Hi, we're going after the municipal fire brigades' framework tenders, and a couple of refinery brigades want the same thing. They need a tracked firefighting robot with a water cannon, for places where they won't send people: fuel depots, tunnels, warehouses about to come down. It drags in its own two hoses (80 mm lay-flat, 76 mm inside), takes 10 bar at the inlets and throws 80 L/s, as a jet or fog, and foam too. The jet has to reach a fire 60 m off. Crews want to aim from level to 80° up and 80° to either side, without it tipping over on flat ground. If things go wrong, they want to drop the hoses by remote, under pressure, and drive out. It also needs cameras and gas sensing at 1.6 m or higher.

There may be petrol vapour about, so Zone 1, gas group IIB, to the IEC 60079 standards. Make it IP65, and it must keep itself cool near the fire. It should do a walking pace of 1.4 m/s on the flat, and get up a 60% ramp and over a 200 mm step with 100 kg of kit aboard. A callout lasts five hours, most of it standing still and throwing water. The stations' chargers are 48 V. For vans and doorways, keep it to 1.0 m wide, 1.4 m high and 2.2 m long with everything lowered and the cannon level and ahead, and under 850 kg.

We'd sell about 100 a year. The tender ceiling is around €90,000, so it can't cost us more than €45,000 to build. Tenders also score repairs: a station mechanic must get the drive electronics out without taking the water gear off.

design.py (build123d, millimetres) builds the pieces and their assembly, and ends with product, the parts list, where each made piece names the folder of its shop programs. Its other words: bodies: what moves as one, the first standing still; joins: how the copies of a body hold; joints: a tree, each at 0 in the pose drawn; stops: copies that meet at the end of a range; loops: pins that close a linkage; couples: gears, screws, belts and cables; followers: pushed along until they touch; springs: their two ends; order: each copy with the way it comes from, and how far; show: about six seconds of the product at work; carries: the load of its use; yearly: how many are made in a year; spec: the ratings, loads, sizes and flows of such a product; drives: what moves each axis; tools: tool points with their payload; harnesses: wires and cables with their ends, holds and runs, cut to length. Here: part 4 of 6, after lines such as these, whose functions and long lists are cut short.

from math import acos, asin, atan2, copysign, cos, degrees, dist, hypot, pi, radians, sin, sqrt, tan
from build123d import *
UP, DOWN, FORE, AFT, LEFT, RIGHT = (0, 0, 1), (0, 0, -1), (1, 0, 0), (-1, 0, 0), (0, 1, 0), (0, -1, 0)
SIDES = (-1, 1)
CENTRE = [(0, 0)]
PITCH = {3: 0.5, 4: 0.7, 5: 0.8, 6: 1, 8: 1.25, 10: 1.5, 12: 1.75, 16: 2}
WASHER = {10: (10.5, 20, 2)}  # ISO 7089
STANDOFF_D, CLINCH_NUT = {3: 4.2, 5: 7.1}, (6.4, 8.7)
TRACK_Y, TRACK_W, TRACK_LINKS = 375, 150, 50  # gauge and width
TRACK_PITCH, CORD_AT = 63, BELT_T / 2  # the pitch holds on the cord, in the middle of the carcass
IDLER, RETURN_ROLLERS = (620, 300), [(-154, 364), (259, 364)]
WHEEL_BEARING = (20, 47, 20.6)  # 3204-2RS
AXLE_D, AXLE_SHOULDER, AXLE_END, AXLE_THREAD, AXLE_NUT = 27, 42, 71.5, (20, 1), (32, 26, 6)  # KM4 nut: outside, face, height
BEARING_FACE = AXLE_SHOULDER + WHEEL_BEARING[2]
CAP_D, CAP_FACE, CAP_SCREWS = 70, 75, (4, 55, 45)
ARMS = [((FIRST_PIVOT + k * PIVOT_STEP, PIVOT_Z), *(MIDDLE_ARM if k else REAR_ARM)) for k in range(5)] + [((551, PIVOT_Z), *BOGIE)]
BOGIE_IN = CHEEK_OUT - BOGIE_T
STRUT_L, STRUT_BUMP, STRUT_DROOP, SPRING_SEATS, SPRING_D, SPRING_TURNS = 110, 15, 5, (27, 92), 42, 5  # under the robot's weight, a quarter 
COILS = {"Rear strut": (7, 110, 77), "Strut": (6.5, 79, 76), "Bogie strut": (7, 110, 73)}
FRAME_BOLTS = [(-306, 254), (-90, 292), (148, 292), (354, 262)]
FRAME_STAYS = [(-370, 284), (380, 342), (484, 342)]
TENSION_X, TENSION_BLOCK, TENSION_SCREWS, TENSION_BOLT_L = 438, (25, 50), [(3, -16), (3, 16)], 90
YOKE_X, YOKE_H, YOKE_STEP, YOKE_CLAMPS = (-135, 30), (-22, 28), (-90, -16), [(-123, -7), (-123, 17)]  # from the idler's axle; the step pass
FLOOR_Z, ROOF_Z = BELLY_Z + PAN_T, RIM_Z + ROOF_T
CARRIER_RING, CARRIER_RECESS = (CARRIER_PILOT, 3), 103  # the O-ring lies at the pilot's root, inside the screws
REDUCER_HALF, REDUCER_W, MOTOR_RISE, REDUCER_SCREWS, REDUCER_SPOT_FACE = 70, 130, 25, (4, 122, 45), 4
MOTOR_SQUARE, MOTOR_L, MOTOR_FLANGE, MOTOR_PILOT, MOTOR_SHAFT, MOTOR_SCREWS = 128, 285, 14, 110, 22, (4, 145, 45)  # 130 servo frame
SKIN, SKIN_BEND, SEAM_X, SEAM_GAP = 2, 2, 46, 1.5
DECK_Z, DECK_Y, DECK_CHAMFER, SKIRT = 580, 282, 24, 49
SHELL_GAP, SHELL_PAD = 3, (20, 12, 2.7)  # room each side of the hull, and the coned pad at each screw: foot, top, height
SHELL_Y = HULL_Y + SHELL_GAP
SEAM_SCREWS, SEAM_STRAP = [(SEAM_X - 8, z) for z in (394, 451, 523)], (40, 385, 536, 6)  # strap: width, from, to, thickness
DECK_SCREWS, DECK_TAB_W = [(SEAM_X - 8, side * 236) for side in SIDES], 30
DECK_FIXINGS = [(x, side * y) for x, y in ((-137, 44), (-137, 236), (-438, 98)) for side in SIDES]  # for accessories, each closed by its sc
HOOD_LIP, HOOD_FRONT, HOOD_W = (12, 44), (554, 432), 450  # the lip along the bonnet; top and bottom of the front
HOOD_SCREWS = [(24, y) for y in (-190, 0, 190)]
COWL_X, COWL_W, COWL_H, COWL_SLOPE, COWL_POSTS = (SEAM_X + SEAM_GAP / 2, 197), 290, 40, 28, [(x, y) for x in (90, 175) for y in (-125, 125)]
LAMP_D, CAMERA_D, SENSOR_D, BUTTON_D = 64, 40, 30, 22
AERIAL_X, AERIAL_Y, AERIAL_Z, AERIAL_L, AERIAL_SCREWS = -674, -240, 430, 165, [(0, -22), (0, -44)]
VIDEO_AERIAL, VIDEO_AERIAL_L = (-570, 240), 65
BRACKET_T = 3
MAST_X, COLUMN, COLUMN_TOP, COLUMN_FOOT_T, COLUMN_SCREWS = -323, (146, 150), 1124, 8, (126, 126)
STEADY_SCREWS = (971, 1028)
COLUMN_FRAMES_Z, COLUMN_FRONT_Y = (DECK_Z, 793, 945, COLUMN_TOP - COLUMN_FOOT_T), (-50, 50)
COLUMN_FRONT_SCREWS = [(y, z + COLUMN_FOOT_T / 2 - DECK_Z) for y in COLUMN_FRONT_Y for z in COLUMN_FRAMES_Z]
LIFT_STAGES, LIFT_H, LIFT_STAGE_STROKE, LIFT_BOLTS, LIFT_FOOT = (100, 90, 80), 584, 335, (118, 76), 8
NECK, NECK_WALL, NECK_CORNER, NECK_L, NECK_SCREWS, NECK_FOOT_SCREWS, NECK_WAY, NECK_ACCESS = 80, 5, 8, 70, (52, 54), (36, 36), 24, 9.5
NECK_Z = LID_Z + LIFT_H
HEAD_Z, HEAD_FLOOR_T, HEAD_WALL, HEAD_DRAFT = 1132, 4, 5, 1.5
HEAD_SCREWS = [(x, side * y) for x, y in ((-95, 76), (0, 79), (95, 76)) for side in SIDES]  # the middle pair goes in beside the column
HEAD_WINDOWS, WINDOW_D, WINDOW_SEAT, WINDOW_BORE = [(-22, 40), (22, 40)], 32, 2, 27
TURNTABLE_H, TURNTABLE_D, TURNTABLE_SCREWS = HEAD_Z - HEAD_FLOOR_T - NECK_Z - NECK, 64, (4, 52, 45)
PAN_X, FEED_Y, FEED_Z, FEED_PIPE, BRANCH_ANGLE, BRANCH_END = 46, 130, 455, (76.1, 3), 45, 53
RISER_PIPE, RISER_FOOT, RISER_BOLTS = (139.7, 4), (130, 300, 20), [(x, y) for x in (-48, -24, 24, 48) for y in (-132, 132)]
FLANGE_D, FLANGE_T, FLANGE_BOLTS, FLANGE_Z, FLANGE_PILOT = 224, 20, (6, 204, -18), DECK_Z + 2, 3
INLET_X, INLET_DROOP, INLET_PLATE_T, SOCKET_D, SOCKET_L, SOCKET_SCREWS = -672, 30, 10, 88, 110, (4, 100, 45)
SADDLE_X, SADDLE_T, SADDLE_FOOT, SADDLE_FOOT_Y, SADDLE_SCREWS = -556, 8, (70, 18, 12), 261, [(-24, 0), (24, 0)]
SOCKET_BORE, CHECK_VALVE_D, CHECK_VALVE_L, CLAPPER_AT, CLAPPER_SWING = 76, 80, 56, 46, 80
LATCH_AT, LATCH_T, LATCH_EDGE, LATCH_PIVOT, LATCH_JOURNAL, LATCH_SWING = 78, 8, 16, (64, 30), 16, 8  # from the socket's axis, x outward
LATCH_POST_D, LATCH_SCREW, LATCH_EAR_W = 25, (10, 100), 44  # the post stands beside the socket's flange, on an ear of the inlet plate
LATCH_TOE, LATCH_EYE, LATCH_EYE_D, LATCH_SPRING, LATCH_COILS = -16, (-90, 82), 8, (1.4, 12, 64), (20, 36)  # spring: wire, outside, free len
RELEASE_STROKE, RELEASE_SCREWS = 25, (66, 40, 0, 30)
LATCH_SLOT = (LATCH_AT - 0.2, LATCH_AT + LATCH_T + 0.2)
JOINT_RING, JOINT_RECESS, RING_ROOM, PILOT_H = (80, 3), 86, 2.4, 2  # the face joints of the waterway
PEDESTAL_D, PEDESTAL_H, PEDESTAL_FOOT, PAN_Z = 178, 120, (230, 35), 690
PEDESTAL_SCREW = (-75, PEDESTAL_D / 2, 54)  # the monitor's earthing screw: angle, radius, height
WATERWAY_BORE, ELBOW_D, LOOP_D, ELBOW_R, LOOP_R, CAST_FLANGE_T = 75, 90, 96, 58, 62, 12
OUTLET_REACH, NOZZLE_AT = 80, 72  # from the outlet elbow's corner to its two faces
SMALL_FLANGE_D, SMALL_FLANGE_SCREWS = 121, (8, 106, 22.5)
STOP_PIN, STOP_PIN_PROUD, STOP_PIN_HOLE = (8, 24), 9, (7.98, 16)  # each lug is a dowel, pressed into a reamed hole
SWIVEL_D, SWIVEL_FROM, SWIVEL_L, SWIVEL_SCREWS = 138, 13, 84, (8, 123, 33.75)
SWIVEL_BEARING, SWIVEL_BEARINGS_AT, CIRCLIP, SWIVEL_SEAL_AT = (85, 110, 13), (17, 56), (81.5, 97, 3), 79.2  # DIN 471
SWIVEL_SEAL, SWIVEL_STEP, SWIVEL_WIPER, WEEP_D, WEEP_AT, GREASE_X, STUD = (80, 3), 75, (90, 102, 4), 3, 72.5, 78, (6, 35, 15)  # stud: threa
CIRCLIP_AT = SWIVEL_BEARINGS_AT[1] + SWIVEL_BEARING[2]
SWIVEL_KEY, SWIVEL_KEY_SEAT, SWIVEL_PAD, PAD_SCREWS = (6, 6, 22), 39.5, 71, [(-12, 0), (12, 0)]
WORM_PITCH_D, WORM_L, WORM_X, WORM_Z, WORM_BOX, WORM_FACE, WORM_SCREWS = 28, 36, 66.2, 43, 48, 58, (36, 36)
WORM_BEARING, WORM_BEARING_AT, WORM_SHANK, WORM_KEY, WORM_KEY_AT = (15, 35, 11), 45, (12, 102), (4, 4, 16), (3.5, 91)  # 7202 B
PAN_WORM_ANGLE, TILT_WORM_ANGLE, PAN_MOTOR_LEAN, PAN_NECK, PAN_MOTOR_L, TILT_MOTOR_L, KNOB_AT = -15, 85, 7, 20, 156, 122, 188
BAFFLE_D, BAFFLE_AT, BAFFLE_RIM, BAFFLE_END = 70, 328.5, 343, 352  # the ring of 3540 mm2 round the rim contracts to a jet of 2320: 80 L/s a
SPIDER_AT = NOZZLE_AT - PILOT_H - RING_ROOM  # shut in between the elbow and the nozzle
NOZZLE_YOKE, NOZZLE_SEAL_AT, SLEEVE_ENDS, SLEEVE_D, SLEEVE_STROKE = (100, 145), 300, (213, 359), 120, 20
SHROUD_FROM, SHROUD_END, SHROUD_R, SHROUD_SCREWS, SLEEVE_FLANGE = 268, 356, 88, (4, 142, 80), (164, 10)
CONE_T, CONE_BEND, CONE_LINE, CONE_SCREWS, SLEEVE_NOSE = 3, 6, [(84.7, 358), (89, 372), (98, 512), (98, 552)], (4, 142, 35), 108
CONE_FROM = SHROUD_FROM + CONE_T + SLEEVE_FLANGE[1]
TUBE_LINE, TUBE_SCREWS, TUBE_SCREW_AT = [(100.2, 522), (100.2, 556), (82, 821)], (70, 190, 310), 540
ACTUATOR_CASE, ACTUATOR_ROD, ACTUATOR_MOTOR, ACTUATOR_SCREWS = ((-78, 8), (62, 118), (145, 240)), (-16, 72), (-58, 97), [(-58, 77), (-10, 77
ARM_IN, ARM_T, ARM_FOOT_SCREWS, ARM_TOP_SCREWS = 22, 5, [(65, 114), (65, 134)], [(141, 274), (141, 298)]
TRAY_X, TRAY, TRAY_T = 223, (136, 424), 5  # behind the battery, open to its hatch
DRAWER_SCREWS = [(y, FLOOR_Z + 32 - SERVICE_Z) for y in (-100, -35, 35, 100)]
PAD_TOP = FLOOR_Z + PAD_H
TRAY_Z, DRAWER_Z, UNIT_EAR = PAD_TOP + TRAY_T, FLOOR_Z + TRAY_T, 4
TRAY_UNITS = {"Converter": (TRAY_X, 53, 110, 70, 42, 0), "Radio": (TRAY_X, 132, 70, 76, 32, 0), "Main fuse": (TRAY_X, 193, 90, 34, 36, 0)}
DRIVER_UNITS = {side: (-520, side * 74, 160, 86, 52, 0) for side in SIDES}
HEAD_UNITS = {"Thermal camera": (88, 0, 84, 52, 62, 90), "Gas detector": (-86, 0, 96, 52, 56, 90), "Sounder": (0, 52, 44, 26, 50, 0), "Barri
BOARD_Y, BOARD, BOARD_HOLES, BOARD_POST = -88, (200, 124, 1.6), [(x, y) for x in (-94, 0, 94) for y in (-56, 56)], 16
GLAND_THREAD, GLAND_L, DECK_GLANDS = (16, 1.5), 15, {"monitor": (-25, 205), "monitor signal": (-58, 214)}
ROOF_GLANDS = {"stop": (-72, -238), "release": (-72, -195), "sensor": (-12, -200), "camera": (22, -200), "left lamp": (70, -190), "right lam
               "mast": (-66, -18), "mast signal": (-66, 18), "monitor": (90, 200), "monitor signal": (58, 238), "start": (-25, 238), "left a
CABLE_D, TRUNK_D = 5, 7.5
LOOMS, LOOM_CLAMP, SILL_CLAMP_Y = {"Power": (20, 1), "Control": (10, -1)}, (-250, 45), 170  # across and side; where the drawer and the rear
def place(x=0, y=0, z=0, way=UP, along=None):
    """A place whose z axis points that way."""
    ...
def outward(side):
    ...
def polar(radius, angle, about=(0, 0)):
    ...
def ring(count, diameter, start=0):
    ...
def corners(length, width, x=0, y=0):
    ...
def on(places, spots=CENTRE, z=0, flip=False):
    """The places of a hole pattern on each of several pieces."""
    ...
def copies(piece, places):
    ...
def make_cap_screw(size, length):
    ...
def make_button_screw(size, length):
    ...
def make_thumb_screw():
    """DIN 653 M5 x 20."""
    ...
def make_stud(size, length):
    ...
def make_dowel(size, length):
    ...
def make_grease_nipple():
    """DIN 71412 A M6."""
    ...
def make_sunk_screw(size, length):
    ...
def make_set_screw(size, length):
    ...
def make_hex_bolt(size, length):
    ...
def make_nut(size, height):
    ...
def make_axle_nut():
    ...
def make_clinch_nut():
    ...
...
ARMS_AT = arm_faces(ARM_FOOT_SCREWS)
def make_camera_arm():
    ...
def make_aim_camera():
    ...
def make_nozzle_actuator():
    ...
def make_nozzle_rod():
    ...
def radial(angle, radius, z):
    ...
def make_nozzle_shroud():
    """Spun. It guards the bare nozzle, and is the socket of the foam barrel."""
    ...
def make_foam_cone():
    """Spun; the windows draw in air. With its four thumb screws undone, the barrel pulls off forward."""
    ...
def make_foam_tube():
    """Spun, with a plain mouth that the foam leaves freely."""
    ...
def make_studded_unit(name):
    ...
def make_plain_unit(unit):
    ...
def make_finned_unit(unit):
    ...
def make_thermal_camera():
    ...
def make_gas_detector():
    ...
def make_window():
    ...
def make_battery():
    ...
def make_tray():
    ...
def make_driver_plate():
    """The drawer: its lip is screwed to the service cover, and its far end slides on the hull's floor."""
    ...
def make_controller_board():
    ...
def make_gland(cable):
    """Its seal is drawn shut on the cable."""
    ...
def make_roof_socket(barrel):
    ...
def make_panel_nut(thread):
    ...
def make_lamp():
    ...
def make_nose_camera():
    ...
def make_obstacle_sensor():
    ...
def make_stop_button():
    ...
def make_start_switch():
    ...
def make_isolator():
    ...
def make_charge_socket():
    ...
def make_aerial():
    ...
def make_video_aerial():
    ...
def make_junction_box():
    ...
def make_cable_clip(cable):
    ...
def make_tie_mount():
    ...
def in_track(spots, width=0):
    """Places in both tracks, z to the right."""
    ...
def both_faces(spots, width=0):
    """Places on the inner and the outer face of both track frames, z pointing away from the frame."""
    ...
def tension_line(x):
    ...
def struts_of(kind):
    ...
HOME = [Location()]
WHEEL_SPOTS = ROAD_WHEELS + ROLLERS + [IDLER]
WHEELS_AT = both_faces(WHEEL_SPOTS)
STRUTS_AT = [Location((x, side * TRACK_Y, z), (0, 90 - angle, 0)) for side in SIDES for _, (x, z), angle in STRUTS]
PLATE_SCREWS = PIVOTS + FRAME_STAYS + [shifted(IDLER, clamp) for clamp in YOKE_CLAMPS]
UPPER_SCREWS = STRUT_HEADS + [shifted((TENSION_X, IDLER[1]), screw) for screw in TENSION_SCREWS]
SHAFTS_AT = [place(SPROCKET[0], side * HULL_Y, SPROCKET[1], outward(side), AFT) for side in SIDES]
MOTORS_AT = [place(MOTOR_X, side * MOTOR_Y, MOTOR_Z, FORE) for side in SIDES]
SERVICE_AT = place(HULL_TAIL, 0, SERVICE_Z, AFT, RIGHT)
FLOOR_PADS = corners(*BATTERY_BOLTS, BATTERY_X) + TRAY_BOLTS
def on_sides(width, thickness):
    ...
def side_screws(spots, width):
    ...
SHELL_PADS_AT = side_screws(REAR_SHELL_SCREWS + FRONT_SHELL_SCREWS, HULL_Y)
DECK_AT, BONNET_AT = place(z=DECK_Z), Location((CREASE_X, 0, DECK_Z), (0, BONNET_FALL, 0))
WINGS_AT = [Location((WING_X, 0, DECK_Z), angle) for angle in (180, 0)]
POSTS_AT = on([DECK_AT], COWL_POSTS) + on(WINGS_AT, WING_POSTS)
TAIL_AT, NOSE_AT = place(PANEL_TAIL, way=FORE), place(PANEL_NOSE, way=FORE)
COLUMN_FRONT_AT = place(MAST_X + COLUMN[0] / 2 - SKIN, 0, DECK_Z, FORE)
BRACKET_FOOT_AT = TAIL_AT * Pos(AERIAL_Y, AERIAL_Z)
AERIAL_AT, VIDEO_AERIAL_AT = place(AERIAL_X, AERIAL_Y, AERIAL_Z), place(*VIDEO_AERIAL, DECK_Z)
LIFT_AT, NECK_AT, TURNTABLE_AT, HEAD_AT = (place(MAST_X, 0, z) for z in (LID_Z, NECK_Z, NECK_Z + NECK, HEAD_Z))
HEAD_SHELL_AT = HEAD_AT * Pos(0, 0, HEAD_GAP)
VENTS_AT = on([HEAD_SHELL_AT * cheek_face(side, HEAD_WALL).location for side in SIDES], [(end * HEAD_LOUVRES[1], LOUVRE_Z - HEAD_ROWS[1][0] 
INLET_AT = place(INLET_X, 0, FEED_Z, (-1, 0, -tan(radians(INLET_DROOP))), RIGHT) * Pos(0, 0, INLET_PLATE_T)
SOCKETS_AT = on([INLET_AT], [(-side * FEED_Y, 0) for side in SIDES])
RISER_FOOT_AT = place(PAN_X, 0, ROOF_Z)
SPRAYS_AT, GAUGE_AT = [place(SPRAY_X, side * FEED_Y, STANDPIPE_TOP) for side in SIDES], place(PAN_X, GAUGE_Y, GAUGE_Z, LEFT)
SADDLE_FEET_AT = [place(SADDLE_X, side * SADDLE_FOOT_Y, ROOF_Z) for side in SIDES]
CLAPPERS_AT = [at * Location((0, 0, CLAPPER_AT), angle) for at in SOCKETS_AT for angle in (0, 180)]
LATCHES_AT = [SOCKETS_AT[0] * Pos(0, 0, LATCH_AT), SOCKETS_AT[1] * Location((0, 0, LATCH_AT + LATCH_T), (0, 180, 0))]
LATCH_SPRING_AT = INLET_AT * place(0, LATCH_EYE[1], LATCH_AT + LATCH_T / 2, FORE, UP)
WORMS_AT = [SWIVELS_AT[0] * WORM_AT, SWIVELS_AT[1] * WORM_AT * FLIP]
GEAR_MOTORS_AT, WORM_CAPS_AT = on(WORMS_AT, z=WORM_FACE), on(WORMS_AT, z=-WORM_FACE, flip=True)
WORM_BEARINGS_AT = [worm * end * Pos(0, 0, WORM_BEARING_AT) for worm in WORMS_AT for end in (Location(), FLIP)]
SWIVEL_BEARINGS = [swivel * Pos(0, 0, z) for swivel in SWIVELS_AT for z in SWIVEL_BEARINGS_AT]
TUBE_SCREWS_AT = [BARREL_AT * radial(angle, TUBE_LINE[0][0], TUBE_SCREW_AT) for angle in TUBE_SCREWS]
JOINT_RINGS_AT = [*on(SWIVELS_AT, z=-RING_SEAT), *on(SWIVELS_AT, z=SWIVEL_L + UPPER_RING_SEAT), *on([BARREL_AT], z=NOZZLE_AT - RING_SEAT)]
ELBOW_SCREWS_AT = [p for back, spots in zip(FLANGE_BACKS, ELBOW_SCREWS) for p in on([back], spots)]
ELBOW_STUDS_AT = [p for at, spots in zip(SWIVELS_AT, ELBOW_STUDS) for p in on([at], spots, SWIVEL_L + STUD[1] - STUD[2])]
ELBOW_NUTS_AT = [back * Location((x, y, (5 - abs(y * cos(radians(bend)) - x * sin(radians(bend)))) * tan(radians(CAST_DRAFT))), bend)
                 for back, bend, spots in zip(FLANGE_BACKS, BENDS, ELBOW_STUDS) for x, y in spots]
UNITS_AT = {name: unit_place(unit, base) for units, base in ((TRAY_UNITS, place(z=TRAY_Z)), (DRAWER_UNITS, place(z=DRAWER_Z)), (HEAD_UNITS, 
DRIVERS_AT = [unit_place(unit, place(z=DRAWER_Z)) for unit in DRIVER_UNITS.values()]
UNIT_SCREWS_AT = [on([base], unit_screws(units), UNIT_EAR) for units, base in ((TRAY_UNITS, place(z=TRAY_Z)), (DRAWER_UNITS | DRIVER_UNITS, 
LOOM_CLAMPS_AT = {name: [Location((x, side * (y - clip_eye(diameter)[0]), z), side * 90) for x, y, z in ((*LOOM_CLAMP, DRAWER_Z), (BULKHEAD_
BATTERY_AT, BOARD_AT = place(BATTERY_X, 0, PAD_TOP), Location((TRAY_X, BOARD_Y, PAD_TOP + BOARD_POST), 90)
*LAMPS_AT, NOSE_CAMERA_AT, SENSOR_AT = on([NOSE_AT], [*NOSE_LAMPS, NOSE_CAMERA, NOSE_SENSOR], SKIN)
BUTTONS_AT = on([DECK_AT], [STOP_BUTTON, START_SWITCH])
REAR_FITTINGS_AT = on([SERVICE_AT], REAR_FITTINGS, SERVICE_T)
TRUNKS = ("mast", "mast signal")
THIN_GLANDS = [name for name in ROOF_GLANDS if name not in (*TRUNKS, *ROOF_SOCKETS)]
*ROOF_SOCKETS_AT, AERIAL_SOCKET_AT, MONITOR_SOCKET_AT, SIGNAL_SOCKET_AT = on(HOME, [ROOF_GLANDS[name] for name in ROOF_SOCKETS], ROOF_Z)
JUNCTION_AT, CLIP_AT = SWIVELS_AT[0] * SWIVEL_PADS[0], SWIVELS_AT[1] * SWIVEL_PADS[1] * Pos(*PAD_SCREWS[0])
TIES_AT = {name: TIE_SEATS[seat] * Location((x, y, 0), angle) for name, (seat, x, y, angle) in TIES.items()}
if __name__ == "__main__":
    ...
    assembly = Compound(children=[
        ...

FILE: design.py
        *copies(make_strut_rod(BOGIE_IN), struts_of("Bogie strut")),  # Bogie strut rod
        *copies(make_strut_spring("Bogie strut"), on(struts_of("Bogie strut"), z=SPRING_SEATS[0])),  # Bogie strut spring
        *copies(make_wheel_axle(), in_track([*ROAD_WHEELS, LEAD_ROLLER, IDLER])),  # Wheel axle
        *copies(make_roller_axle(), in_track(RETURN_ROLLERS)),  # Roller axle
        *copies(make_idler_yoke(), in_track([IDLER])),  # Idler yoke
        *copies(make_set_screw(8, 16), on(tension_line(IDLER[0] + AXLE_D / 2 + 16), flip=True)),  # Idler set screw
        *copies(make_tension_block(), in_track([(TENSION_X, IDLER[1])])),  # Tension block
        *copies(make_hex_bolt(12, TENSION_BOLT_L), tension_line(IDLER[0] + YOKE_X[0] - TENSION_BOLT_L)),  # Tension bolt
        *copies(make_nut(12, 6), tension_line(TENSION_X - TENSION_BLOCK[0] / 2)),  # Tension nut
        *copies(make_road_wheel(), both_faces(ROAD_WHEELS)),  # Road wheel
        *copies(make_roller(), both_faces(ROLLERS)),  # Roller
        *copies(make_idler(), both_faces([IDLER])),  # Idler
        *copies(make_inner_ring(*WHEEL_BEARING), on(WHEELS_AT, z=AXLE_SHOULDER)),  # Wheel bearing inner
        *copies(make_outer_ring(*WHEEL_BEARING), on(WHEELS_AT, z=AXLE_SHOULDER)),  # Wheel bearing outer
        *copies(make_axle_nut(), on(WHEELS_AT, z=BEARING_FACE)),  # Axle nut
        *copies(make_wheel_cap(), WHEELS_AT),  # Wheel cap
        *copies(make_button_screw(4, 16), on(WHEELS_AT, ring(*CAP_SCREWS), CAP_FACE)),  # Cap screw
        DECK_AT * make_rear_deck(),  # Rear deck-1
        DECK_AT * make_middle_deck(),  # Middle deck-1
        BONNET_AT * make_bonnet(),  # Bonnet-1
        *copies(make_rear_panel(), on_sides(SHELL_Y, SKIN)),  # Rear panel
        *copies(make_front_panel(), on_sides(SHELL_Y, SKIN)),  # Front panel
        *copies(make_seam_strap(), on_sides(SHELL_Y - SEAM_STRAP[3], SEAM_STRAP[3])),  # Seam strap
        *copies(make_deck_tab(), [place(0, y, DECK_Z - SKIN - SEAM_STRAP[3]) for _, y in DECK_SCREWS]),  # Deck tab
        *copies(make_button_screw(6, 8), side_screws(SEAM_SCREWS, SHELL_Y + SKIN) + on([DECK_AT], DECK_SCREWS)),  # Seam screw
        *copies(make_shell_pad(), SHELL_PADS_AT),  # Shell pad
        *copies(make_button_screw(6, 16), on(SHELL_PADS_AT, z=SHELL_GAP + SKIN)),  # Shell screw
        TAIL_AT * make_tail_panel(),  # Tail panel-1
        NOSE_AT * Pos(0, 0, -SKIN) * make_nose_panel(),  # Nose panel-1
        *copies(make_hood(), HOME),  # Hood
        *copies(make_hood_cheek(), on_sides(HOOD_W / 2 - SKIN, SKIN)),  # Hood cheek
        *copies(make_clinch_nut(), on([BONNET_AT], HOOD_SCREWS, -SKIN, flip=True)),  # Hood nut
        *copies(make_clinch_nut(), on([DECK_AT], DECK_FIXINGS, -SKIN, flip=True)),  # Deck nut
        *copies(make_button_screw(5, 8), on([DECK_AT], DECK_FIXINGS)),  # Deck screw
        DECK_AT * Pos(0, 0, COWL_H) * make_cowl(),  # Cowl-1
        *copies(make_cowl_wing(), on(WINGS_AT, z=COWL_H)),  # Cowl wing
        *copies(make_plain_ring(5, STANDOFF_D[5], COWL_H), on(POSTS_AT, z=-SKIN)),  # Cowl post
        *copies(make_button_screw(5, 10), on([BONNET_AT], HOOD_SCREWS, SKIN) + on(POSTS_AT, z=COWL_H)),  # Trim screw
        AERIAL_AT * make_aerial_bracket(),  # Aerial bracket-1
        *copies(make_button_screw(5, 12), on([BRACKET_FOOT_AT], AERIAL_SCREWS, SKIN)),  # Bracket screw
        *copies(make_nut(5, 4.7), on([BRACKET_FOOT_AT], AERIAL_SCREWS, -BRACKET_T, flip=True)),  # Bracket nut
        place(MAST_X, 0, DECK_Z) * make_column(),  # Column-1
        COLUMN_FRONT_AT * make_column_front(),  # Column front-1
        *copies(make_button_screw(4, 8), on([COLUMN_FRONT_AT], COLUMN_FRONT_SCREWS, SKIN)),  # Column front screw
        *copies(make_column_frame(), [place(MAST_X, 0, z) for z in COLUMN_FRAMES_Z]),  # Column frame
        *copies(make_button_screw(5, 8), on([DECK_AT], corners(*COLUMN_SCREWS, MAST_X), -SKIN, flip=True)),  # Column screw
        *copies(make_steady_pad(), [place(MAST_X, side * (COLUMN[1] / 2 - SKIN), 0, outward(side), (-side, 0, 0)) for side in SIDES]),  # Steady pad
        *copies(make_button_screw(6, 16), side_screws([(MAST_X, z) for z in STEADY_SCREWS], COLUMN[1] / 2)),  # Steady screw
        LIFT_AT * make_lift_base(),  # Lift base-1
        LIFT_AT * make_lift_middle(),  # Lift middle-1
        LIFT_AT * make_lift_top(),  # Lift top-1
        *copies(make_cap_screw(8, 16), on([LIFT_AT], corners(*LIFT_BOLTS), LIFT_FOOT)),  # Lift screw
        NECK_AT * make_mast_neck(),  # Mast neck-1
        *copies(make_cap_screw(5, 16), on([NECK_AT], corners(*NECK_FOOT_SCREWS), NECK_WALL)),  # Neck screw
        *copies(make_neck_cap(), side_screws([(MAST_X, NECK_Z + NECK / 2)], NECK_L / 2)),  # Neck cap
        TURNTABLE_AT * make_turntable_case(),  # Turntable case-1
        TURNTABLE_AT * make_turntable_output(),  # Turntable output-1
        *copies(make_cap_screw(5, 12), on([TURNTABLE_AT], corners(*NECK_SCREWS), 6)),  # Turntable screw
        HEAD_AT * Pos(0, 0, -HEAD_FLOOR_T) * make_head_floor(),  # Head floor-1
        *copies(make_cap_screw(4, 10), on([HEAD_AT], ring(*TURNTABLE_SCREWS))),  # Floor screw
        HEAD_AT * make_head_gasket(),  # Head gasket-1
        HEAD_SHELL_AT * make_head_shell(),  # Head shell-1
        *copies(make_vent_membrane(), VENTS_AT),  # Vent membrane
        *copies(make_button_screw(4, 12), on([HEAD_AT], HEAD_SCREWS, -HEAD_FLOOR_T, flip=True)),  # Head screw
        *copies(make_button_screw(4, 6), [HEAD_SHELL_AT * at for side in SIDES for at in hood_screws(side)]),  # Crown screw
        RISER_FOOT_AT * make_riser_foot(),  # Riser foot-1
        RISER_FOOT_AT * DRAIN_PORT * make_drain_valve(),  # Drain valve-1
        *copies(make_cap_screw(10, 30), on([RISER_FOOT_AT], RISER_BOLTS, RISER_FOOT[2])),  # Riser screw
        place(PAN_X, 0, ROOF_Z + RISER_FOOT[2]) * make_riser(),  # Riser-1

        place(PAN_X, 0, FLANGE_Z - FLANGE_T) * make_riser_flange(),  # Riser flange-1
        *copies(make_branch_pipe(), [place(PAN_X - FEED_Y, side * FEED_Y, FEED_Z, (0, 0, side), polar(1, -side * BRANCH_ANGLE)) for side in SIDES]),  # Branch pipe
        place(INLET_X, -FEED_Y, FEED_Z) * make_right_feed(),  # Right feed-1
        place(INLET_X, FEED_Y, FEED_Z) * make_left_feed(),  # Left feed-1
        *copies(make_standpipe(), SPRAYS_AT),  # Standpipe
        *copies(make_spray_nozzle(), SPRAYS_AT),  # Spray nozzle
        GAUGE_AT * make_gauge_boss(),  # Gauge boss-1
        GAUGE_AT * make_pressure_sensor(),  # Pressure sensor-1
        place(SADDLE_X - SADDLE_T / 2, way=FORE) * make_saddle(),  # Saddle-1
        *copies(make_saddle_foot(), SADDLE_FEET_AT),  # Saddle foot
        *copies(make_cap_screw(8, 20), on(SADDLE_FEET_AT, SADDLE_SCREWS, SADDLE_FOOT[2])),  # Saddle screw
        INLET_AT * Pos(0, 0, -INLET_PLATE_T) * make_inlet_plate(),  # Inlet plate-1
        *copies(make_hose_socket(), SOCKETS_AT),  # Hose socket
        *copies(make_o_ring(*JOINT_RING), on(SOCKETS_AT, z=RING_ROOM / 2)),  # Socket seal
        *copies(make_cap_screw(6, 16), on(SOCKETS_AT, ring(*SOCKET_SCREWS), 8)),  # Socket screw
        *copies(make_button_screw(5, 6), [at * plug for at in SOCKETS_AT for plug in SOCKET_PLUGS]),  # Socket plug
        *copies(make_hose_tail(), SOCKETS_AT),  # Hose tail
        *copies(make_tail_seal(), SOCKETS_AT),  # Tail seal
        *copies(make_check_valve(), SOCKETS_AT),  # Check valve
        *copies(make_clapper(), CLAPPERS_AT),  # Clapper
        INLET_AT * make_release_case(),  # Release case-1
        INLET_AT * make_release_rod(),  # Release rod-1
        *copies(make_cap_screw(5, 12), on([INLET_AT], corners(*RELEASE_SCREWS), 5)),  # Release screw
        *copies(make_latch_post(), on([INLET_AT], LATCH_POSTS)),  # Latch post
        *copies(make_latch(), LATCHES_AT),  # Latch
        *copies(make_plain_ring(*WASHER[LATCH_SCREW[0]]), on([INLET_AT], LATCH_POSTS, LATCH_SLOT[1])),  # Latch washer
        *copies(make_cap_screw(*LATCH_SCREW), on([INLET_AT], LATCH_POSTS, LATCH_SLOT[1] + WASHER[LATCH_SCREW[0]][2])),  # Latch screw
        LATCH_SPRING_AT * make_latch_spring(),  # Latch spring-1
        place(PAN_X, 0, FLANGE_Z) * make_pedestal(),  # Pedestal-1
        place(PAN_X, 0, FLANGE_Z) * radial(*PEDESTAL_SCREW) * make_button_screw(6, 10),  # Pedestal screw-1
        place(PAN_X, 0, FLANGE_Z + 1.6) * make_o_ring(110, 4),  # Pedestal seal-1
        *copies(make_sunk_screw(10, 55), on([place(PAN_X)], ring(*FLANGE_BOLTS), FLANGE_Z + PEDESTAL_FOOT[1])),  # Flange bolt
        *copies(make_cap_screw(6, 10), on(SWIVELS_AT[:1], PAN_STOPS, FLANGE_Z + PEDESTAL_H - PAN_Z)),  # Stop screw
        *copies(make_dowel(*STOP_PIN), on([SWIVELS_AT[1] * lug for lug in TILT_LUGS], z=STOP_PIN_PROUD)),  # Stop pin
        SWIVELS_AT[1] * TILT_STOP_AT * make_cap_screw(8, 12),  # Tilt stop-1
        SWIVELS_AT[0] * TILT_STOP_AT * make_set_screw(8, 10),  # Housing plug-1
        *copies(make_o_ring(*JOINT_RING), JOINT_RINGS_AT),  # Joint seal
        *copies(make_swivel_spigot(), SWIVELS_AT),  # Swivel spigot
        *copies(make_sunk_screw(6, 25), on([*SWIVELS_AT, BARREL_AT * Pos(0, 0, NOZZLE_AT)], ring(*SMALL_FLANGE_SCREWS), CAST_FLANGE_T)),  # Spigot screw
        *copies(make_swivel_housing(), SWIVELS_AT),  # Swivel housing
        *copies(make_plain_ring(*SWIVEL_WIPER), on(SWIVELS_AT, z=SWIVEL_FROM - 0.3)),  # Swivel wiper
        *copies(make_grease_nipple(), on(SWIVELS_AT, [(GREASE_X, 0)], SWIVEL_L)),  # Grease nipple
        *copies(make_inner_ring(*SWIVEL_BEARING), SWIVEL_BEARINGS),  # Swivel bearing inner
        *copies(make_outer_ring(*SWIVEL_BEARING), SWIVEL_BEARINGS),  # Swivel bearing outer
        *copies(make_key(*SWIVEL_KEY), on(SWIVELS_AT, [(SWIVEL_KEY_SEAT, 0)], WORM_Z)),  # Swivel key
        *copies(make_worm_wheel(), SWIVELS_AT),  # Worm wheel
        *copies(make_circlip(), on(SWIVELS_AT, z=CIRCLIP_AT)),  # Circlip
        *copies(make_seal_ring(), SWIVELS_AT),  # Seal ring
        *copies(make_o_ring(*SWIVEL_SEAL), on(SWIVELS_AT, z=SWIVEL_SEAL_AT)),  # Running seal
        BARREL_AT * Pos(0, 0, NOZZLE_SEAL_AT) * make_o_ring(85, 3),  # Sleeve seal-1
        *copies(make_worm(), WORMS_AT),  # Worm
        *copies(make_key(*WORM_KEY), on(WORMS_AT, [(WORM_KEY_AT[0], 0)], WORM_KEY_AT[1])),  # Worm key
        *copies(make_inner_ring(*WORM_BEARING), WORM_BEARINGS_AT),  # Worm bearing inner
        *copies(make_outer_ring(*WORM_BEARING), WORM_BEARINGS_AT),  # Worm bearing outer
        *copies(make_worm_cap(), WORM_CAPS_AT),  # Worm cap
        *copies(make_sunk_screw(5, 16), on(WORM_CAPS_AT, corners(*WORM_SCREWS), 5)),  # Worm cap screw
        GEAR_MOTORS_AT[0] * make_pan_motor(),  # Pan motor-1
        GEAR_MOTORS_AT[0] * make_pan_output(),  # Pan output-1
        *copies(make_cap_screw(5, 80), on(GEAR_MOTORS_AT[:1], corners(*WORM_SCREWS), PAN_NECK + WORM_BOX)),  # Pan screw
        GEAR_MOTORS_AT[1] * make_tilt_motor(),  # Tilt motor-1
        GEAR_MOTORS_AT[1] * make_tilt_output(),  # Tilt output-1
        *copies(make_cap_screw(5, 60), on(GEAR_MOTORS_AT[1:], corners(*WORM_SCREWS), WORM_BOX)),  # Tilt screw
        GEAR_MOTORS_AT[1] * Pos(0, 0, KNOB_AT) * make_hand_knob(),  # Hand knob-1
        GEAR_MOTORS_AT[1] * Pos(-0.5, 0, KNOB_AT) * KNOB_SCREW * make_set_screw(4, 6),  # Knob set screw-1
        RISER_ELBOW[0] * make_riser_elbow(),  # Riser elbow-1
        WATER_LOOP[0] * make_water_loop(),  # Water loop-1
        OUTLET_ELBOW[0] * make_outlet_elbow(),  # Outlet elbow-1
        *copies(make_sunk_screw(6, 25), ELBOW_SCREWS_AT),  # Elbow screw
        *copies(make_stud(*STUD[:2]), ELBOW_STUDS_AT),  # Elbow stud
        *copies(make_nut(6, 5.2), ELBOW_NUTS_AT),  # Elbow nut
        BARREL_AT * make_nozzle_body(),  # Nozzle body-1
        BARREL_AT * Pos(0, 0, SPIDER_AT) * make_spider(),  # Spider-1
        BARREL_AT * make_baffle_stem(),  # Baffle stem-1
        BARREL_AT * Pos(0, 0, SPIDER_AT) * FLIP * make_cap_screw(12, 35),  # Stem screw-1
        BARREL_AT * make_baffle(),  # Baffle-1
        BARREL_AT * Pos(0, 0, BAFFLE_END) * make_cap_screw(12, 40),  # Baffle screw-1
        BARREL_AT * make_nozzle_yoke(),  # Nozzle yoke-1
        *copies(make_set_screw(8, 10), on([BARREL_AT * screw for screw in YOKE_SET_SCREWS], z=10)),  # Yoke set screw
        BARREL_AT * make_nozzle_actuator(),  # Nozzle actuator-1
        BARREL_AT * make_nozzle_rod(),  # Nozzle rod-1
        *copies(make_cap_screw(6, 55), on([BARREL_AT], ACTUATOR_SCREWS, NOZZLE_YOKE[0], flip=True)),  # Actuator screw
        BARREL_AT * make_nozzle_sleeve(),  # Nozzle sleeve-1
        BARREL_AT * make_nozzle_shroud(),  # Nozzle shroud-1
        *copies(make_button_screw(6, 12), on([BARREL_AT], ring(*SHROUD_SCREWS), SHROUD_FROM, flip=True)),  # Shroud screw
        *copies(make_sunk_screw(6, 25), on([BARREL_AT], [ACTUATOR_ROD], CONE_FROM)),  # Rod screw
        BARREL_AT * make_foam_cone(),  # Foam cone-1
        *copies(make_clinch_nut(), on([BARREL_AT], ring(*CONE_SCREWS), CONE_FROM + CONE_T)),  # Cone nut
        *copies(make_thumb_screw(), on([BARREL_AT], ring(*CONE_SCREWS), SHROUD_FROM, flip=True)),  # Cone screw
        BARREL_AT * make_foam_tube(),  # Foam tube-1
        *copies(make_button_screw(5, 12), TUBE_SCREWS_AT),  # Tube screw
        *copies(make_nut(5, 4.7), on(TUBE_SCREWS_AT, z=CONE_LINE[-1][0] - CONE_T - 0.1 - TUBE_LINE[0][0], flip=True)),  # Tube nut
        *copies(make_camera_arm(), [BARREL_AT * p for p in on_sides(ARM_IN, ARM_T)]),  # Camera arm
        *copies(make_button_screw(5, 12), on([BARREL_AT * p for p in ARMS_AT + arm_faces(ARM_TOP_SCREWS)], z=ARM_T)),  # Arm screw
        BARREL_AT * make_aim_camera(),  # Aim camera-1
        BATTERY_AT * make_battery(),  # Battery-1
        place(z=PAD_TOP) * make_tray(),  # Tray-1
        place(z=FLOOR_Z) * make_driver_plate(),  # Driver plate-1
        *copies(make_cap_screw(6, 12), on([SERVICE_AT], DRAWER_SCREWS, -TRAY_T, flip=True)),  # Drawer screw
        *copies(make_cable_clip(LOOMS["Power"][0]), LOOM_CLAMPS_AT["Power"]),  # Power clamp
        *copies(make_cable_clip(LOOMS["Control"][0]), LOOM_CLAMPS_AT["Control"]),  # Control clamp
        *copies(make_button_screw(5, 6), on(LOOM_CLAMPS_AT["Power"] + LOOM_CLAMPS_AT["Control"], z=2)),  # Clamp screw
        *copies(make_cap_screw(8, 16), on(HOME, FLOOR_PADS, TRAY_Z)),  # Pad screw
        UNITS_AT["Contactor"] * make_studded_unit("Contactor"),  # Contactor-1
        UNITS_AT["Main fuse"] * make_studded_unit("Main fuse"),  # Main fuse-1
        UNITS_AT["Minus bar"] * make_studded_unit("Minus bar"),  # Minus bar-1
        UNITS_AT["Branch fuse"] * make_studded_unit("Branch fuse"),  # Branch fuse-1
        UNITS_AT["Converter"] * make_finned_unit(TRAY_UNITS["Converter"]),  # Converter-1
        UNITS_AT["Radio"] * make_finned_unit(TRAY_UNITS["Radio"]),  # Radio-1
        *copies(make_finned_unit(DRIVER_UNITS[1]), DRIVERS_AT),  # Servo driver
        UNITS_AT["Thermal camera"] * make_thermal_camera(),  # Thermal camera-1
        UNITS_AT["Gas detector"] * make_gas_detector(),  # Gas detector-1
        UNITS_AT["Sounder"] * make_plain_unit(HEAD_UNITS["Sounder"]),  # Sounder-1
        UNITS_AT["Barrier"] * make_plain_unit(HEAD_UNITS["Barrier"]),  # Barrier-1
        *copies(make_cap_screw(4, 8), sum(UNIT_SCREWS_AT, [])),  # Unit screw
        HEAD_SHELL_AT * HEAD_FRONT * Pos(*HEAD_WINDOWS[0], -WINDOW_SEAT) * make_window(),  # Thermal window-1
        HEAD_SHELL_AT * HEAD_FRONT * Pos(*HEAD_WINDOWS[1], -WINDOW_SEAT) * make_window(),  # Camera window-1
        BOARD_AT * make_controller_board(),  # Controller board-1
        *copies(make_plain_ring(3, STANDOFF_D[3], BOARD_POST), on([BOARD_AT], BOARD_HOLES, -BOARD_POST)),  # Board post
        *copies(make_cap_screw(3, 8), on([BOARD_AT], BOARD_HOLES, BOARD[2])),  # Board screw
        *copies(make_gland(CABLE_D), on(HOME, [ROOF_GLANDS[name] for name in THIN_GLANDS], ROOF_Z)),  # Cable gland
        *copies(make_roof_socket(12), ROOF_SOCKETS_AT),  # Roof socket
        AERIAL_SOCKET_AT * make_roof_socket(6.4),  # Aerial socket-1
        MONITOR_SOCKET_AT * make_roof_socket(17),  # Monitor socket-1
        SIGNAL_SOCKET_AT * make_roof_socket(12),  # Signal socket-1
        *copies(make_gland(TRUNK_D), on(HOME, [ROOF_GLANDS[name] for name in TRUNKS], ROOF_Z) + on([DECK_AT], DECK_GLANDS.values())),  # Trunk gland
        *copies(make_panel_nut(16), on([DECK_AT], [*DECK_GLANDS.values(), VIDEO_AERIAL], -SKIN, flip=True) + on([AERIAL_AT], z=-BRACKET_T, flip=True)),  # Gland nut
        AERIAL_AT * make_aerial(),  # Aerial-1
        VIDEO_AERIAL_AT * make_video_aerial(),  # Video aerial-1
        *copies(make_lamp(), LAMPS_AT),  # Lamp
        *copies(make_panel_nut(LAMP_D), on(LAMPS_AT, z=-2 * SKIN, flip=True)),  # Lamp nut
        NOSE_CAMERA_AT * make_nose_camera(),  # Nose camera-1
        *copies(make_panel_nut(CAMERA_D), on([NOSE_CAMERA_AT], z=-2 * SKIN, flip=True)),  # Camera nut
        SENSOR_AT * make_obstacle_sensor(),  # Obstacle sensor-1
        *copies(make_panel_nut(SENSOR_D), on([SENSOR_AT], z=-2 * SKIN, flip=True)),  # Sensor nut
        BUTTONS_AT[0] * make_stop_button(),  # Stop button-1
        BUTTONS_AT[1] * make_start_switch(),  # Start switch-1
        *copies(make_panel_nut(BUTTON_D), on(BUTTONS_AT, z=-SKIN, flip=True)),  # Button nut
        REAR_FITTINGS_AT[0] * make_isolator(),  # Isolator-1
        REAR_FITTINGS_AT[1] * make_charge_socket(),  # Charge socket-1
        JUNCTION_AT * make_junction_box(),  # Junction box-1
        *copies(make_cap_screw(5, 20), on([JUNCTION_AT], PAD_SCREWS, 12)),  # Junction screw
        CLIP_AT * make_cable_clip(CABLE_D),  # Cable clip-1
        CLIP_AT * Pos(0, 0, 2) * make_button_screw(5, 10),  # Clip screw-1
        *copies(make_tie_mount(), TIES_AT.values()),  # Tie mount
    ])


PIECES, BODIES, JOINS, JOINTS, STOPS, LOOPS, COUPLES, FOLLOWERS, SPRINGS, DRIVES = {}, {"hull": []}, [], [], [], [], [], [], [], []
S235, S355, DC01, C45, CRMO = "mild steel S235", "structural steel S355", "steel DC01", "steel C45", "alloy steel 42CrMo4"
STAINLESS, BRONZE, ALU, ALU_SHEET, ALU_CAST = "stainless steel 304", "phosphor bronze", "aluminium 6061-T6", "aluminium 5052-H32", "aluminium A356"
RED, BLACK, GREY, SILVER, ZINC, BRIGHT = "#e8262d paint", "#1d1e20 paint", "#55595e paint", "#d2d4d3 paint", "zinc steel", "stainless steel"


def made(material, finish, *pieces, folder=None, **more):
    for piece in pieces:
        PIECES[piece] = {"folder": folder or piece.lower().replace(" ", "_"), "material": material, "finish": finish, **more}


def bought(piece, what, finish=None, grams=None, **more):
    PIECES[piece] = {"bought": what, **({"finish": finish} if finish else {}), **({"grams": grams} if grams else {}), **more}


def fasteners(kinds):
    # All go in with threadlocker; it is listed as a join only where a thread holds a sprocket or wheel, lies in the water or passes through a housing's wall
    for piece, what in kinds.items():
        bought(piece, what, BRIGHT, material=STAINLESS)


def bearing(piece, what):
    for part in ("inner", "outer"):
        bought(f"{piece} {part}", what, "steel", material="bearing steel 100Cr6")


def point(where, x=0, y=0, z=0):
    return [round(v, 3) for v in (where * Pos(x, y, z)).position]


def heading(where, way=UP):
    return [round(v, 6) for v in (where * Pos(*way)).position - where.position]


def threads(size, depth, spots, face, pitch=None, male=False):
    return [{"male": male, "d": size, "pitch": pitch or PITCH[size], "from": point(face, x, y), "to": point(face, x, y, -depth)} for x, y in spots]


def one(piece, k=0):
    return f"{piece}-{k + 1}"


def lot(piece, count, k=0):
    """The k-th set of so many copies."""
    return [one(piece, k * count + n) for n in range(count)]


def each(k, *pieces):
    return [one(piece, k) for piece in pieces]


def put(names, way=None, travel=60, **more):
    return {"put": [names] if isinstance(names, str) else names, **({"from": list(way), "travel": travel} if way else {}), **more}


def group(name, *steps):
    return {"group": name, "steps": list(steps)}


def join(how, base, *others):
    JOINS.extend([other, base, how] for other in others)


def lock(base, *screws):
    join("glue", base, *screws)  # a threadlocker that also seals the thread and undoes with a key


def joint(name, kind, parent, members, at, axis, **more):
    """A joint, and the body of the same name that it moves."""
    BODIES[name] = members
    JOINTS.append({"name": name, "type": kind, "on": parent, "moves": name, "at": list(at), "axis": list(axis), **more})

# ---- Hull: MIG welded, then powder coated
# It is the flameproof (Ex d) enclosure of battery, drives and controller. All seams are welded through; then roof and transom are milled flat and the drive seats bored.
# These faces and those of the lids stay bare and greased. No screw hole but the tow eyes' passes through a wall.
made(S355, BLACK, "Hull pan", "Hull side", "Bulkhead", "Floor rib", "Transom", "Tail slope", "Belly bar", "Drive seat", "Hull roof", "Drive lid", "Battery lid", "Outrigger")
made(S235, BLACK, "Floor pad")
made(ALU, BLACK, "Service cover")
bought("Lid gasket", "O-ring 555 x 3", "black rubber", material="rubber NBR")
bought("Service gasket", "O-ring 234 x 3", "black rubber", material="rubber NBR")
bought("Lid handle", "aluminium bridge handle, 132 between holes for M8", BLACK, material=ALU)
bought("Tow eye", "eye bolt DIN 580 M12", ZINC, 180, threads=threads(12, 20, CENTRE, place(), male=True))
bought("Lid screw", "ISO4762 M10x30 10.9", ZINC)
fasteners({"Lid washer": "ISO7089 M10", "Handle screw": "ISO4762 M8x16", "Tow nut": "ISO4035 M12", "Service screw": "ISO4762 M8x25"})
lock("Hull pan-1", *lot("Tow eye", 2))
join("weld", "Hull pan-1", *lot("Hull side", 2), *lot("Bulkhead", 2), "Floor rib-1", "Belly bar-1", "Transom-1", "Hull roof-1", *lot("Floor pad", len(FLOOR_PADS)))
join("weld", "Hull roof-1", *lot("Bulkhead", 2), "Tail slope-1")
join("weld", "Transom-1", "Tail slope-1")
HULL_STEPS = [put("Hull pan-1"), put(lot("Floor pad", len(FLOOR_PADS)), UP, 250), put([*lot("Bulkhead", 2), "Floor rib-1"], UP, 250), put("Transom-1", AFT), put("Tail slope-1", UP)]
for n, side in enumerate(SIDES):
    join("weld", one("Hull side", n), *lot("Bulkhead", 2), "Floor rib-1", "Belly bar-1", "Transom-1", "Tail slope-1", "Hull roof-1", one("Drive seat", n), *lot("Outrigger", len(FRAME_BOLTS), n))
    HULL_STEPS += [put(one("Hull side", n), outward(side)), put([one("Drive seat", n), *lot("Outrigger", len(FRAME_BOLTS), n)], outward(side))]
HULL_STEPS += [put("Belly bar-1", DOWN), put("Hull roof-1", UP), put(lot("Tow eye", 2), FORE), put(lot("Tow nut", 2), path=[[-60, 0, 0], [0, 0, 150]])]
LID_STEPS = [group("battery lid", put("Battery lid-1"), put(lot("Lid handle", 2), UP), put(lot("Handle screw", 4), UP)), put(lot("Lid gasket", 2), UP), put("Drive lid-1", UP), put("@battery lid", UP),
             *[put(lot(piece, 2 * len(LID_SCREWS)), UP) for piece in ("Lid washer", "Lid screw")]]

HANDS = ("right", "left")
TRACK_RATIO, TRACK_DRIVE = 25, "48 V 3 kW brushless servo gear motor with absolute encoder (BiSS-C), 24 V spring brake and hypoid reducer 25:1"
made(C45, BLACK, "Bearing carrier", "Sprocket hub")
made("wear steel 450 HB", BLACK, "Sprocket")
made(CRMO, "blackened steel", "Output shaft")
made(S235, ZINC, "Bearing spacer")
made(S235, BLACK, "End washer")
bearing("Shaft bearing", "ball bearing 6209-2RS 45x85x19")
bought("Shaft seal", "double-lip shaft seal 65x85x10", "black rubber", material="rubber NBR")
bought("Carrier seal", "ORING {}x{}".format(*CARRIER_RING), material="rubber NBR")
bought("Reducer screw", "ISO4762 M10x140 10.9", ZINC)
bought("Shaft key", "parallel key DIN 6885 A 14x9x45", "steel", material=C45)
bought("Reducer case", TRACK_DRIVE, GREY, 11000, threads=threads(8, 15, ring(*MOTOR_SCREWS), place(REDUCER_HALF, MOTOR_RISE, way=FORE)))
bought("Reducer output", TRACK_DRIVE, "steel", 3000)
bought("Track motor", TRACK_DRIVE, BLACK, 11000)
bought("Track rotor", TRACK_DRIVE, "steel", 4000)
fasteners({"Carrier screw": "ISO4762 M10x25", "End bolt": "ISO4762 M12x30", "Sprocket screw": "ISO4762 M8x25", "Motor screw": "ISO4762 M8x25"})
DRIVE_STEPS = []

for n, (side, hand) in enumerate(zip(SIDES, HANDS)):
    out, inward = outward(side), outward(-side)
    keys, inner, outer = (lot(piece, 2, n) for piece in ("Shaft key", "Shaft bearing inner", "Shaft bearing outer"))
    turning = each(n, "Output shaft", "Bearing spacer", "Sprocket hub", "End washer", "End bolt", "Sprocket", "Reducer output")
    joint(f"{hand} sprocket", "hinge", "hull", turning + keys + inner + lot("Sprocket screw", 8, n), point(SHAFTS_AT[n]), LEFT)
    joint(f"{hand} rotor", "hinge", "hull", each(n, "Track rotor"), point(MOTORS_AT[n]), FORE)
    COUPLES.append({"follows": f"{hand} rotor", "drive": f"{hand} sprocket", "ratio": TRACK_RATIO, "between": each(n, "Track rotor", "Reducer output"), "unit": True})
    DRIVES.append({"joint": f"{hand} sprocket", "by": each(n, "Track motor", "Track rotor"), "rated": 223, "peak": 580, "speed": 720, "brake": True})
    join("press", one("Bearing carrier", n), *outer, one("Shaft seal", n))
    join("press", one("Output shaft", n), *inner)
    lock(*each(n, "Output shaft", "End bolt"))
    lock(one("Sprocket hub", n), *lot("Sprocket screw", 8, n))
    DRIVE_STEPS += [
        group(f"{hand} gear motor", put(each(n, "Reducer case", "Reducer output", "Track motor", "Track rotor")), put(lot("Motor screw", 4, n), FORE, 320)),
        put(f"@{hand} gear motor", path=[[0, 0, 36], [60, -side * 60, 0], [0, 0, 260]]),
        group(f"{hand} output", put(one("Bearing carrier", n)), put([inner[0], outer[0]], inward), put(one("Output shaft", n), inward, 150), put(one("Bearing spacer", n), out, 120),
              put([inner[1], outer[1]], out, 100), put(one("Shaft seal", n), out), put(keys[0], AFT, 80), put(keys[1], path=[[-7, 0, 0], [0, side * 60, 0]]), put(one("Sprocket hub", n), out, 80), put(one("End washer", n), out), put(one("End bolt", n), out)),
        put(one("Carrier seal", n), out), put(f"@{hand} output", out, 180), put(lot("Carrier screw", 6, n), out, 160), put(lot("Reducer screw", 4, n), path=[[0, -side * 150, 0], [40, 0, 20], [0, 0, 240]])]

# ---- Track frames
made(S355, BLACK, "Side plate", "Rear cheek", "Arm cheek", "Bogie cheek", "Arm boss", "Frame spacer", "Idler yoke", "Tension block")
made(S355, BLACK, "Wheel axle", "Roller axle")
made(C45, BLACK, "Road wheel", "Roller", "Idler")
made(ALU, BLACK, "Wheel cap")
made("stainless steel 303", BRIGHT, "Pivot pin", "Upper pin", "Lower pin")
made(BRONZE, "bronze", "Arm bush")
bought("Track", f"rubber track belt {TRACK_W} x {TRACK_PITCH} x {TRACK_LINKS} with steel cores and aramid cord", "#2c2d2f rubber", 23000, material="rubber NR")
for kind, (wire, rate, free) in COILS.items():
    strut = f"coil-over shock absorber with rubber bump stop, {STRUT_L + STRUT_DROOP} between eyes, {STRUT_BUMP + STRUT_DROOP} stroke, spring {rate} N/mm, {free} free"
    bought(f"{kind} body", strut, BLACK, 170)
    bought(f"{kind} rod", strut, "chrome", 120)
    bought(f"{kind} spring", strut, BLACK, material="spring steel")
for piece, size, length in (("Plate screw", 10, 20), ("Upper screw", 8, 20), ("Lower screw", 8, 12)):
    bought(piece, f"flanged button head screw M{size} x {length}, ISO 7380-2", BRIGHT, material=STAINLESS, threads=threads(size, length, CENTRE, place(), male=True))
bought("Axle nut", "bearing lock nut KM4, M20 x 1", ZINC, material=C45, threads=threads(AXLE_THREAD[0], AXLE_NUT[2], CENTRE, place(z=AXLE_NUT[2]), AXLE_THREAD[1]))
bearing("Wheel bearing", "double-row ball bearing 3204-2RS 20x47x20.6")
fasteners({"Frame bolt": "ISO4762 M12x100", "Tension bolt": f"ISO4017 M12x{TENSION_BOLT_L}", "Tension nut": "ISO4035 M12", "Idler set screw": "ISO4026 M8x16", "Cap screw": "ISO7380 M4x16"})


def arm_range(pin, angle):
    """Degrees that an arm swings between this strut's two stops. Right up, the rear axle stays 5 clear of the sprocket's teeth."""
    lever, reach = hypot(*pin), hypot(*polar(STRUT_L, angle, pin))
    opening = lambda length: degrees(acos((lever ** 2 + reach ** 2 - length ** 2) / (2 * lever * reach)))
    return [int(100 * (opening(STRUT_L) - opening(STRUT_L - stroke))) / 100 for stroke in (-STRUT_DROOP, STRUT_BUMP)]


def swing_arm(n, k):
    """Lists arm k of track n with its struts, and gives the steps that build it."""
    name, index, side = f"{HANDS[n]} arm {k + 1}", n * len(ARMS) + k, SIDES[n]
    cheeks = lot("Rear cheek", 2, n) if k == 0 else lot("Bogie cheek", 2, n) if k == len(ARMS) - 1 else lot("Arm cheek", 2, n * (len(ARMS) - 2) + k - 1)
    wheels = [w for w, (arm, _) in enumerate(ARM_AXLES) if arm == k]
    axles = [one("Wheel axle", n * (len(ARM_AXLES) + 1) + w) for w in wheels]
    hubs = [one(piece, (2 * n + face) * len(WHEEL_SPOTS) + w) for piece in ("Wheel bearing inner", "Axle nut") for face in (0, 1) for w in wheels]
    tube, bush = each(index, "Arm boss", "Arm bush")
    joint(name, "hinge", "hull", [*cheeks, tube, bush, *axles, *hubs], point(in_track(PIVOTS)[index]), LEFT, range=arm_range(*ARMS[k][2][0]))
    for cheek in cheeks:
        join("weld", cheek, tube, *axles)
    join("press", tube, bush)
    steps = [put(cheeks[0]), put([tube, *axles], LEFT, 120), put(cheeks[1], LEFT), put(bush, LEFT, 110)]
    for s in (s for s, strut in enumerate(STRUTS) if strut[0] == k):
        i, barrel, rod = n * len(STRUTS) + s, f"{HANDS[n]} strut {s + 1}", f"{HANDS[n]} strut rod {s + 1}"
        screws, at = [one("Lower screw", (2 * n + face) * len(STRUTS) + s) for face in (0, 1)], STRUTS_AT[i]
        BODIES[name] += [one("Lower pin", i), *screws]
        unit = each(STRUT_KINDS[:i].count(STRUT_KINDS[i]), *[f"{STRUT_KINDS[i]} {part}" for part in ("body", "spring", "rod")])
        joint(barrel, "hinge", "hull", unit[:2], point(at, z=STRUT_L), LEFT)
        joint(rod, "slide", barrel, unit[2:], point(at, z=STRUT_L / 2), heading(at), range=[-STRUT_DROOP, STRUT_BUMP])
        LOOPS.append({"between": [rod, name], "at": point(at), "axis": LEFT})
        SPRINGS.append({"copy": unit[1], "from": [rod, point(at, z=SPRING_SEATS[0])], "to": [barrel, point(at, z=SPRING_SEATS[1])]})
        steps += [put(unit, heading(at), 90), put(one("Lower pin", i), LEFT, 70), put(screws[0], outward(-side)), put(screws[1], outward(side))]
    return [group(name, *steps)]


def wheel_row(n, face):
    """Lists the wheels on one face of track frame n, and gives the steps that fit them."""
    row, way, count = 2 * n + face, outward(SIDES[n] * SIDES[face]), len(WHEEL_SPOTS)
    discs = lot("Road wheel", len(ROAD_WHEELS), row) + lot("Roller", len(ROLLERS), row) + lot("Idler", 1, row)
    *axles, idler_axle = lot("Wheel axle", len(ARM_AXLES) + 1, n)
    axles += [*lot("Roller axle", len(RETURN_ROLLERS), n), idler_axle]
    groups, steps = [], []
    for w, disc in enumerate(discs):
        i, name = row * count + w, f"{HANDS[n]} {('inner', 'outer')[face]} wheel {w + 1}"
        parent = f"{HANDS[n]} arm {ARM_AXLES[w][0] + 1}" if w < len(ARM_AXLES) else "hull"
        joint(name, "hinge", parent, [disc, *each(i, "Wheel bearing outer", "Wheel cap"), *lot("Cap screw", 4, i)], point(WHEELS_AT[i], z=AXLE_SHOULDER), LEFT)
        COUPLES.append({"follows": name, "drive": f"{HANDS[n]} sprocket", "between": [disc, one("Sprocket", n)], "belt": one("Track", n)})
        join("press", disc, one("Wheel bearing outer", i))
        lock(axles[w], one("Axle nut", i))
        groups.append(group(name, put(disc), put(each(i, "Wheel bearing inner", "Wheel bearing outer"), way)))
        steps.append(put("@" + name, way))
    return groups, steps + [put(lot("Axle nut", count, row), way), put(lot("Wheel cap", count, row), way), put(lot("Cap screw", 4 * count, row), way)]


FRAME_STEPS, TRACK_STEPS = [], []
for n, (side, hand) in enumerate(zip(SIDES, HANDS)):
    out, inward = outward(side), outward(-side)
    inner_plate, outer_plate = lot("Side plate", 2, n)[::side]
    plate_screws = [lot("Plate screw", len(PLATE_SCREWS), 2 * n + face) + lot("Upper screw", len(UPPER_SCREWS), 2 * n + face) for face in (0, 1)]
    idler_axle, rows = lot("Wheel axle", len(ARM_AXLES) + 1, n)[-1], []
    join("press", one("Idler yoke", n), idler_axle)
    join("weld", inner_plate, *lot("Roller axle", len(RETURN_ROLLERS), n))
    for k in range(len(ARMS)):
        FRAME_STEPS += swing_arm(n, k)
    for face in (0, 1):
        wheel_groups, fitting = wheel_row(n, face)
        FRAME_STEPS += wheel_groups
        rows.append(fitting)
    FRAME_STEPS += [
        group(f"{hand} yoke", put(one("Idler yoke", n)), put(idler_axle, out, 120), put(one("Idler set screw", n), FORE)),
        group(f"{hand} tensioner", put(one("Tension bolt", n)), put(one("Tension nut", n), FORE), put(one("Tension block", n), FORE)),
        group(f"{hand} frame", put(inner_plate),
              put(lot("Pivot pin", len(PIVOTS + FRAME_STAYS), n) + lot("Upper pin", len(STRUTS), n) + lot("Roller axle", 2, n) + lot("Frame spacer", len(FRAME_BOLTS), n), out),
              put(f"@{hand} yoke", out, 160), put(f"@{hand} tensioner", out, 120), put(plate_screws[0], inward, 80),
              put([f"@{hand} arm {k + 1}" for k in range(len(ARMS))], out, 160), put(outer_plate, out), put(plate_screws[1], out, 80), *rows[0]),
        put(f"@{hand} frame", path=[[0, side * 8, 0], [35, 0, 0], [0, side * 200, 0]]), put(lot("Frame bolt", len(FRAME_BOLTS), n), out, 160)]
    # The sprocket is laid into the limp belt, between its rows of guide lugs, and the two go on from the side with the idler drawn back
    TRACK_STEPS += [group(f"{hand} track", put(one("Sprocket", n)), put(one("Track", n), in_place="wound")), put(f"@{hand} track", out, 200), put(lot("Sprocket screw", 8, n), out), *rows[1]]

# ---- Pipework: TIG welded, pressure tested, then powder coated
# With the water off, feeds and riser empty through the drain valve and the inlets through their weeps; the monitor's loop empties through the lowered barrel.
RELEASE, HOSE_WAY = f"flameproof 24 V 30 W lead screw linear actuator 2000 N, {RELEASE_STROKE} stroke, with limit switches", heading(INLET_AT)
CHECK_VALVE = "dual-flap insert non-return valve for an 80 bore, PN16, spring closed, with EPDM seat and frost weep"
made(STAINLESS, RED, "Riser foot", "Riser", "Riser flange", "Branch pipe", "Right feed", "Left feed", "Standpipe", "Gauge boss", "Saddle", "Saddle foot", "Inlet plate")
made(ALU, BLACK, "Hose socket", "Hose tail")
made(STAINLESS, BLACK, "Latch", "Latch post")
bought("Spray nozzle", "150 degree full-cone water-curtain nozzle M12, 30 L/min at 10 bar", "brass", 20, material="brass C360", threads=threads(12, 10, CENTRE, place(), male=True))
bought("Pressure sensor", "flameproof pressure transmitter 16 bar, 12 V 0.3 W, 4 to 20 mA, M12 with face seal", BRIGHT, 80, material=STAINLESS, threads=threads(12, 10, CENTRE, place(), male=True))
bought("Drain valve", "automatic drain valve M12 with spout, PN16, spring opened, shuts above 0.5 bar", "brass", 70, material="brass C360", threads=threads(12, 10, CENTRE, place(), male=True))
bought("Socket seal", "ORING 80x3", material="rubber EPDM")
bought("Tail seal", "pressure lip seal for fire hose couplings 60 x 76", "black rubber", material="rubber EPDM")
bought("Check valve", CHECK_VALVE, BRIGHT, material=STAINLESS)
bought("Clapper", CHECK_VALVE, BRIGHT, material=STAINLESS)
bought("Latch spring", "extension spring with hooks {} x {}, {} free, 1.4 N/mm, 10 N initial tension".format(*LATCH_SPRING), BRIGHT, 10, material="stainless spring steel 301")
bought("Release case", RELEASE, BLACK, 900)
bought("Release rod", RELEASE, BRIGHT, 170)
fasteners({"Riser screw": "ISO4762 M10x30", "Saddle screw": "ISO4762 M8x20", "Socket screw": "ISO4762 M6x16", "Release screw": "ISO4762 M5x12",
           "Socket plug": "ISO7380 M5x6", "Latch screw": "ISO4762 M{}x{}".format(*LATCH_SCREW), "Latch washer": f"ISO7089 M{LATCH_SCREW[0]}"})
join("weld", "Riser-1", "Riser foot-1", "Riser flange-1", "Gauge boss-1", *lot("Branch pipe", 2))
join("weld", "Saddle-1", *lot("Saddle foot", 2))
for n, feed in enumerate(("Right feed-1", "Left feed-1")):
    join("weld", feed, "Inlet plate-1", "Saddle-1", *each(n, "Branch pipe", "Standpipe"))
# At 10 bar each tail pinches its latch with 3.4 kN. At a friction of 0.3 on both faces, and through the levers' 2.75 to 1, the rod frees both with 1.5 kN.
joint("hose release", "slide", "hull", ["Release rod-1"], point(INLET_AT * RELEASE_MOUTH), heading(INLET_AT, LEFT), range=[0, RELEASE_STROKE])
for n, hand in enumerate(HANDS):
    latch = one("Latch", n)
    joint(f"{hand} latch", "hinge", "hull", [latch], point(LATCHES_AT[n], *LATCH_PIVOT, LATCH_T / 2), heading(LATCHES_AT[n], DOWN), range=[0, LATCH_SWING])
    FOLLOWERS.append({"joint": f"{hand} latch", "between": [latch, "Release rod-1"], "toward": -1})
    joint(f"{hand} hose", "slide", "hull", each(n, "Hose tail"), point(SOCKETS_AT[n], z=LATCH_AT), HOSE_WAY, range=[0, 70],
          comes_out=True, after={"hose release": RELEASE_STROKE}, holds_by=[latch, one("Hose tail", n)])  # unlatched, it is thrown off by the water and its own weight
    for k in (0, 1):
        at = CLAPPERS_AT[2 * n + k]
        joint(f"{hand} clapper {k + 1}", "hinge", "hull", each(2 * n + k, "Clapper"), point(at), heading(at, LEFT), range=[0, CLAPPER_SWING], holds_by="load")
BODIES["right latch"].append("Latch spring-1")
SPRINGS.append({"copy": "Latch spring-1", "from": ["right latch", point(LATCH_SPRING_AT, z=LATCH_SPRING_L / 2)], "to": ["left latch", point(LATCH_SPRING_AT, z=-LATCH_SPRING_L / 2)]})
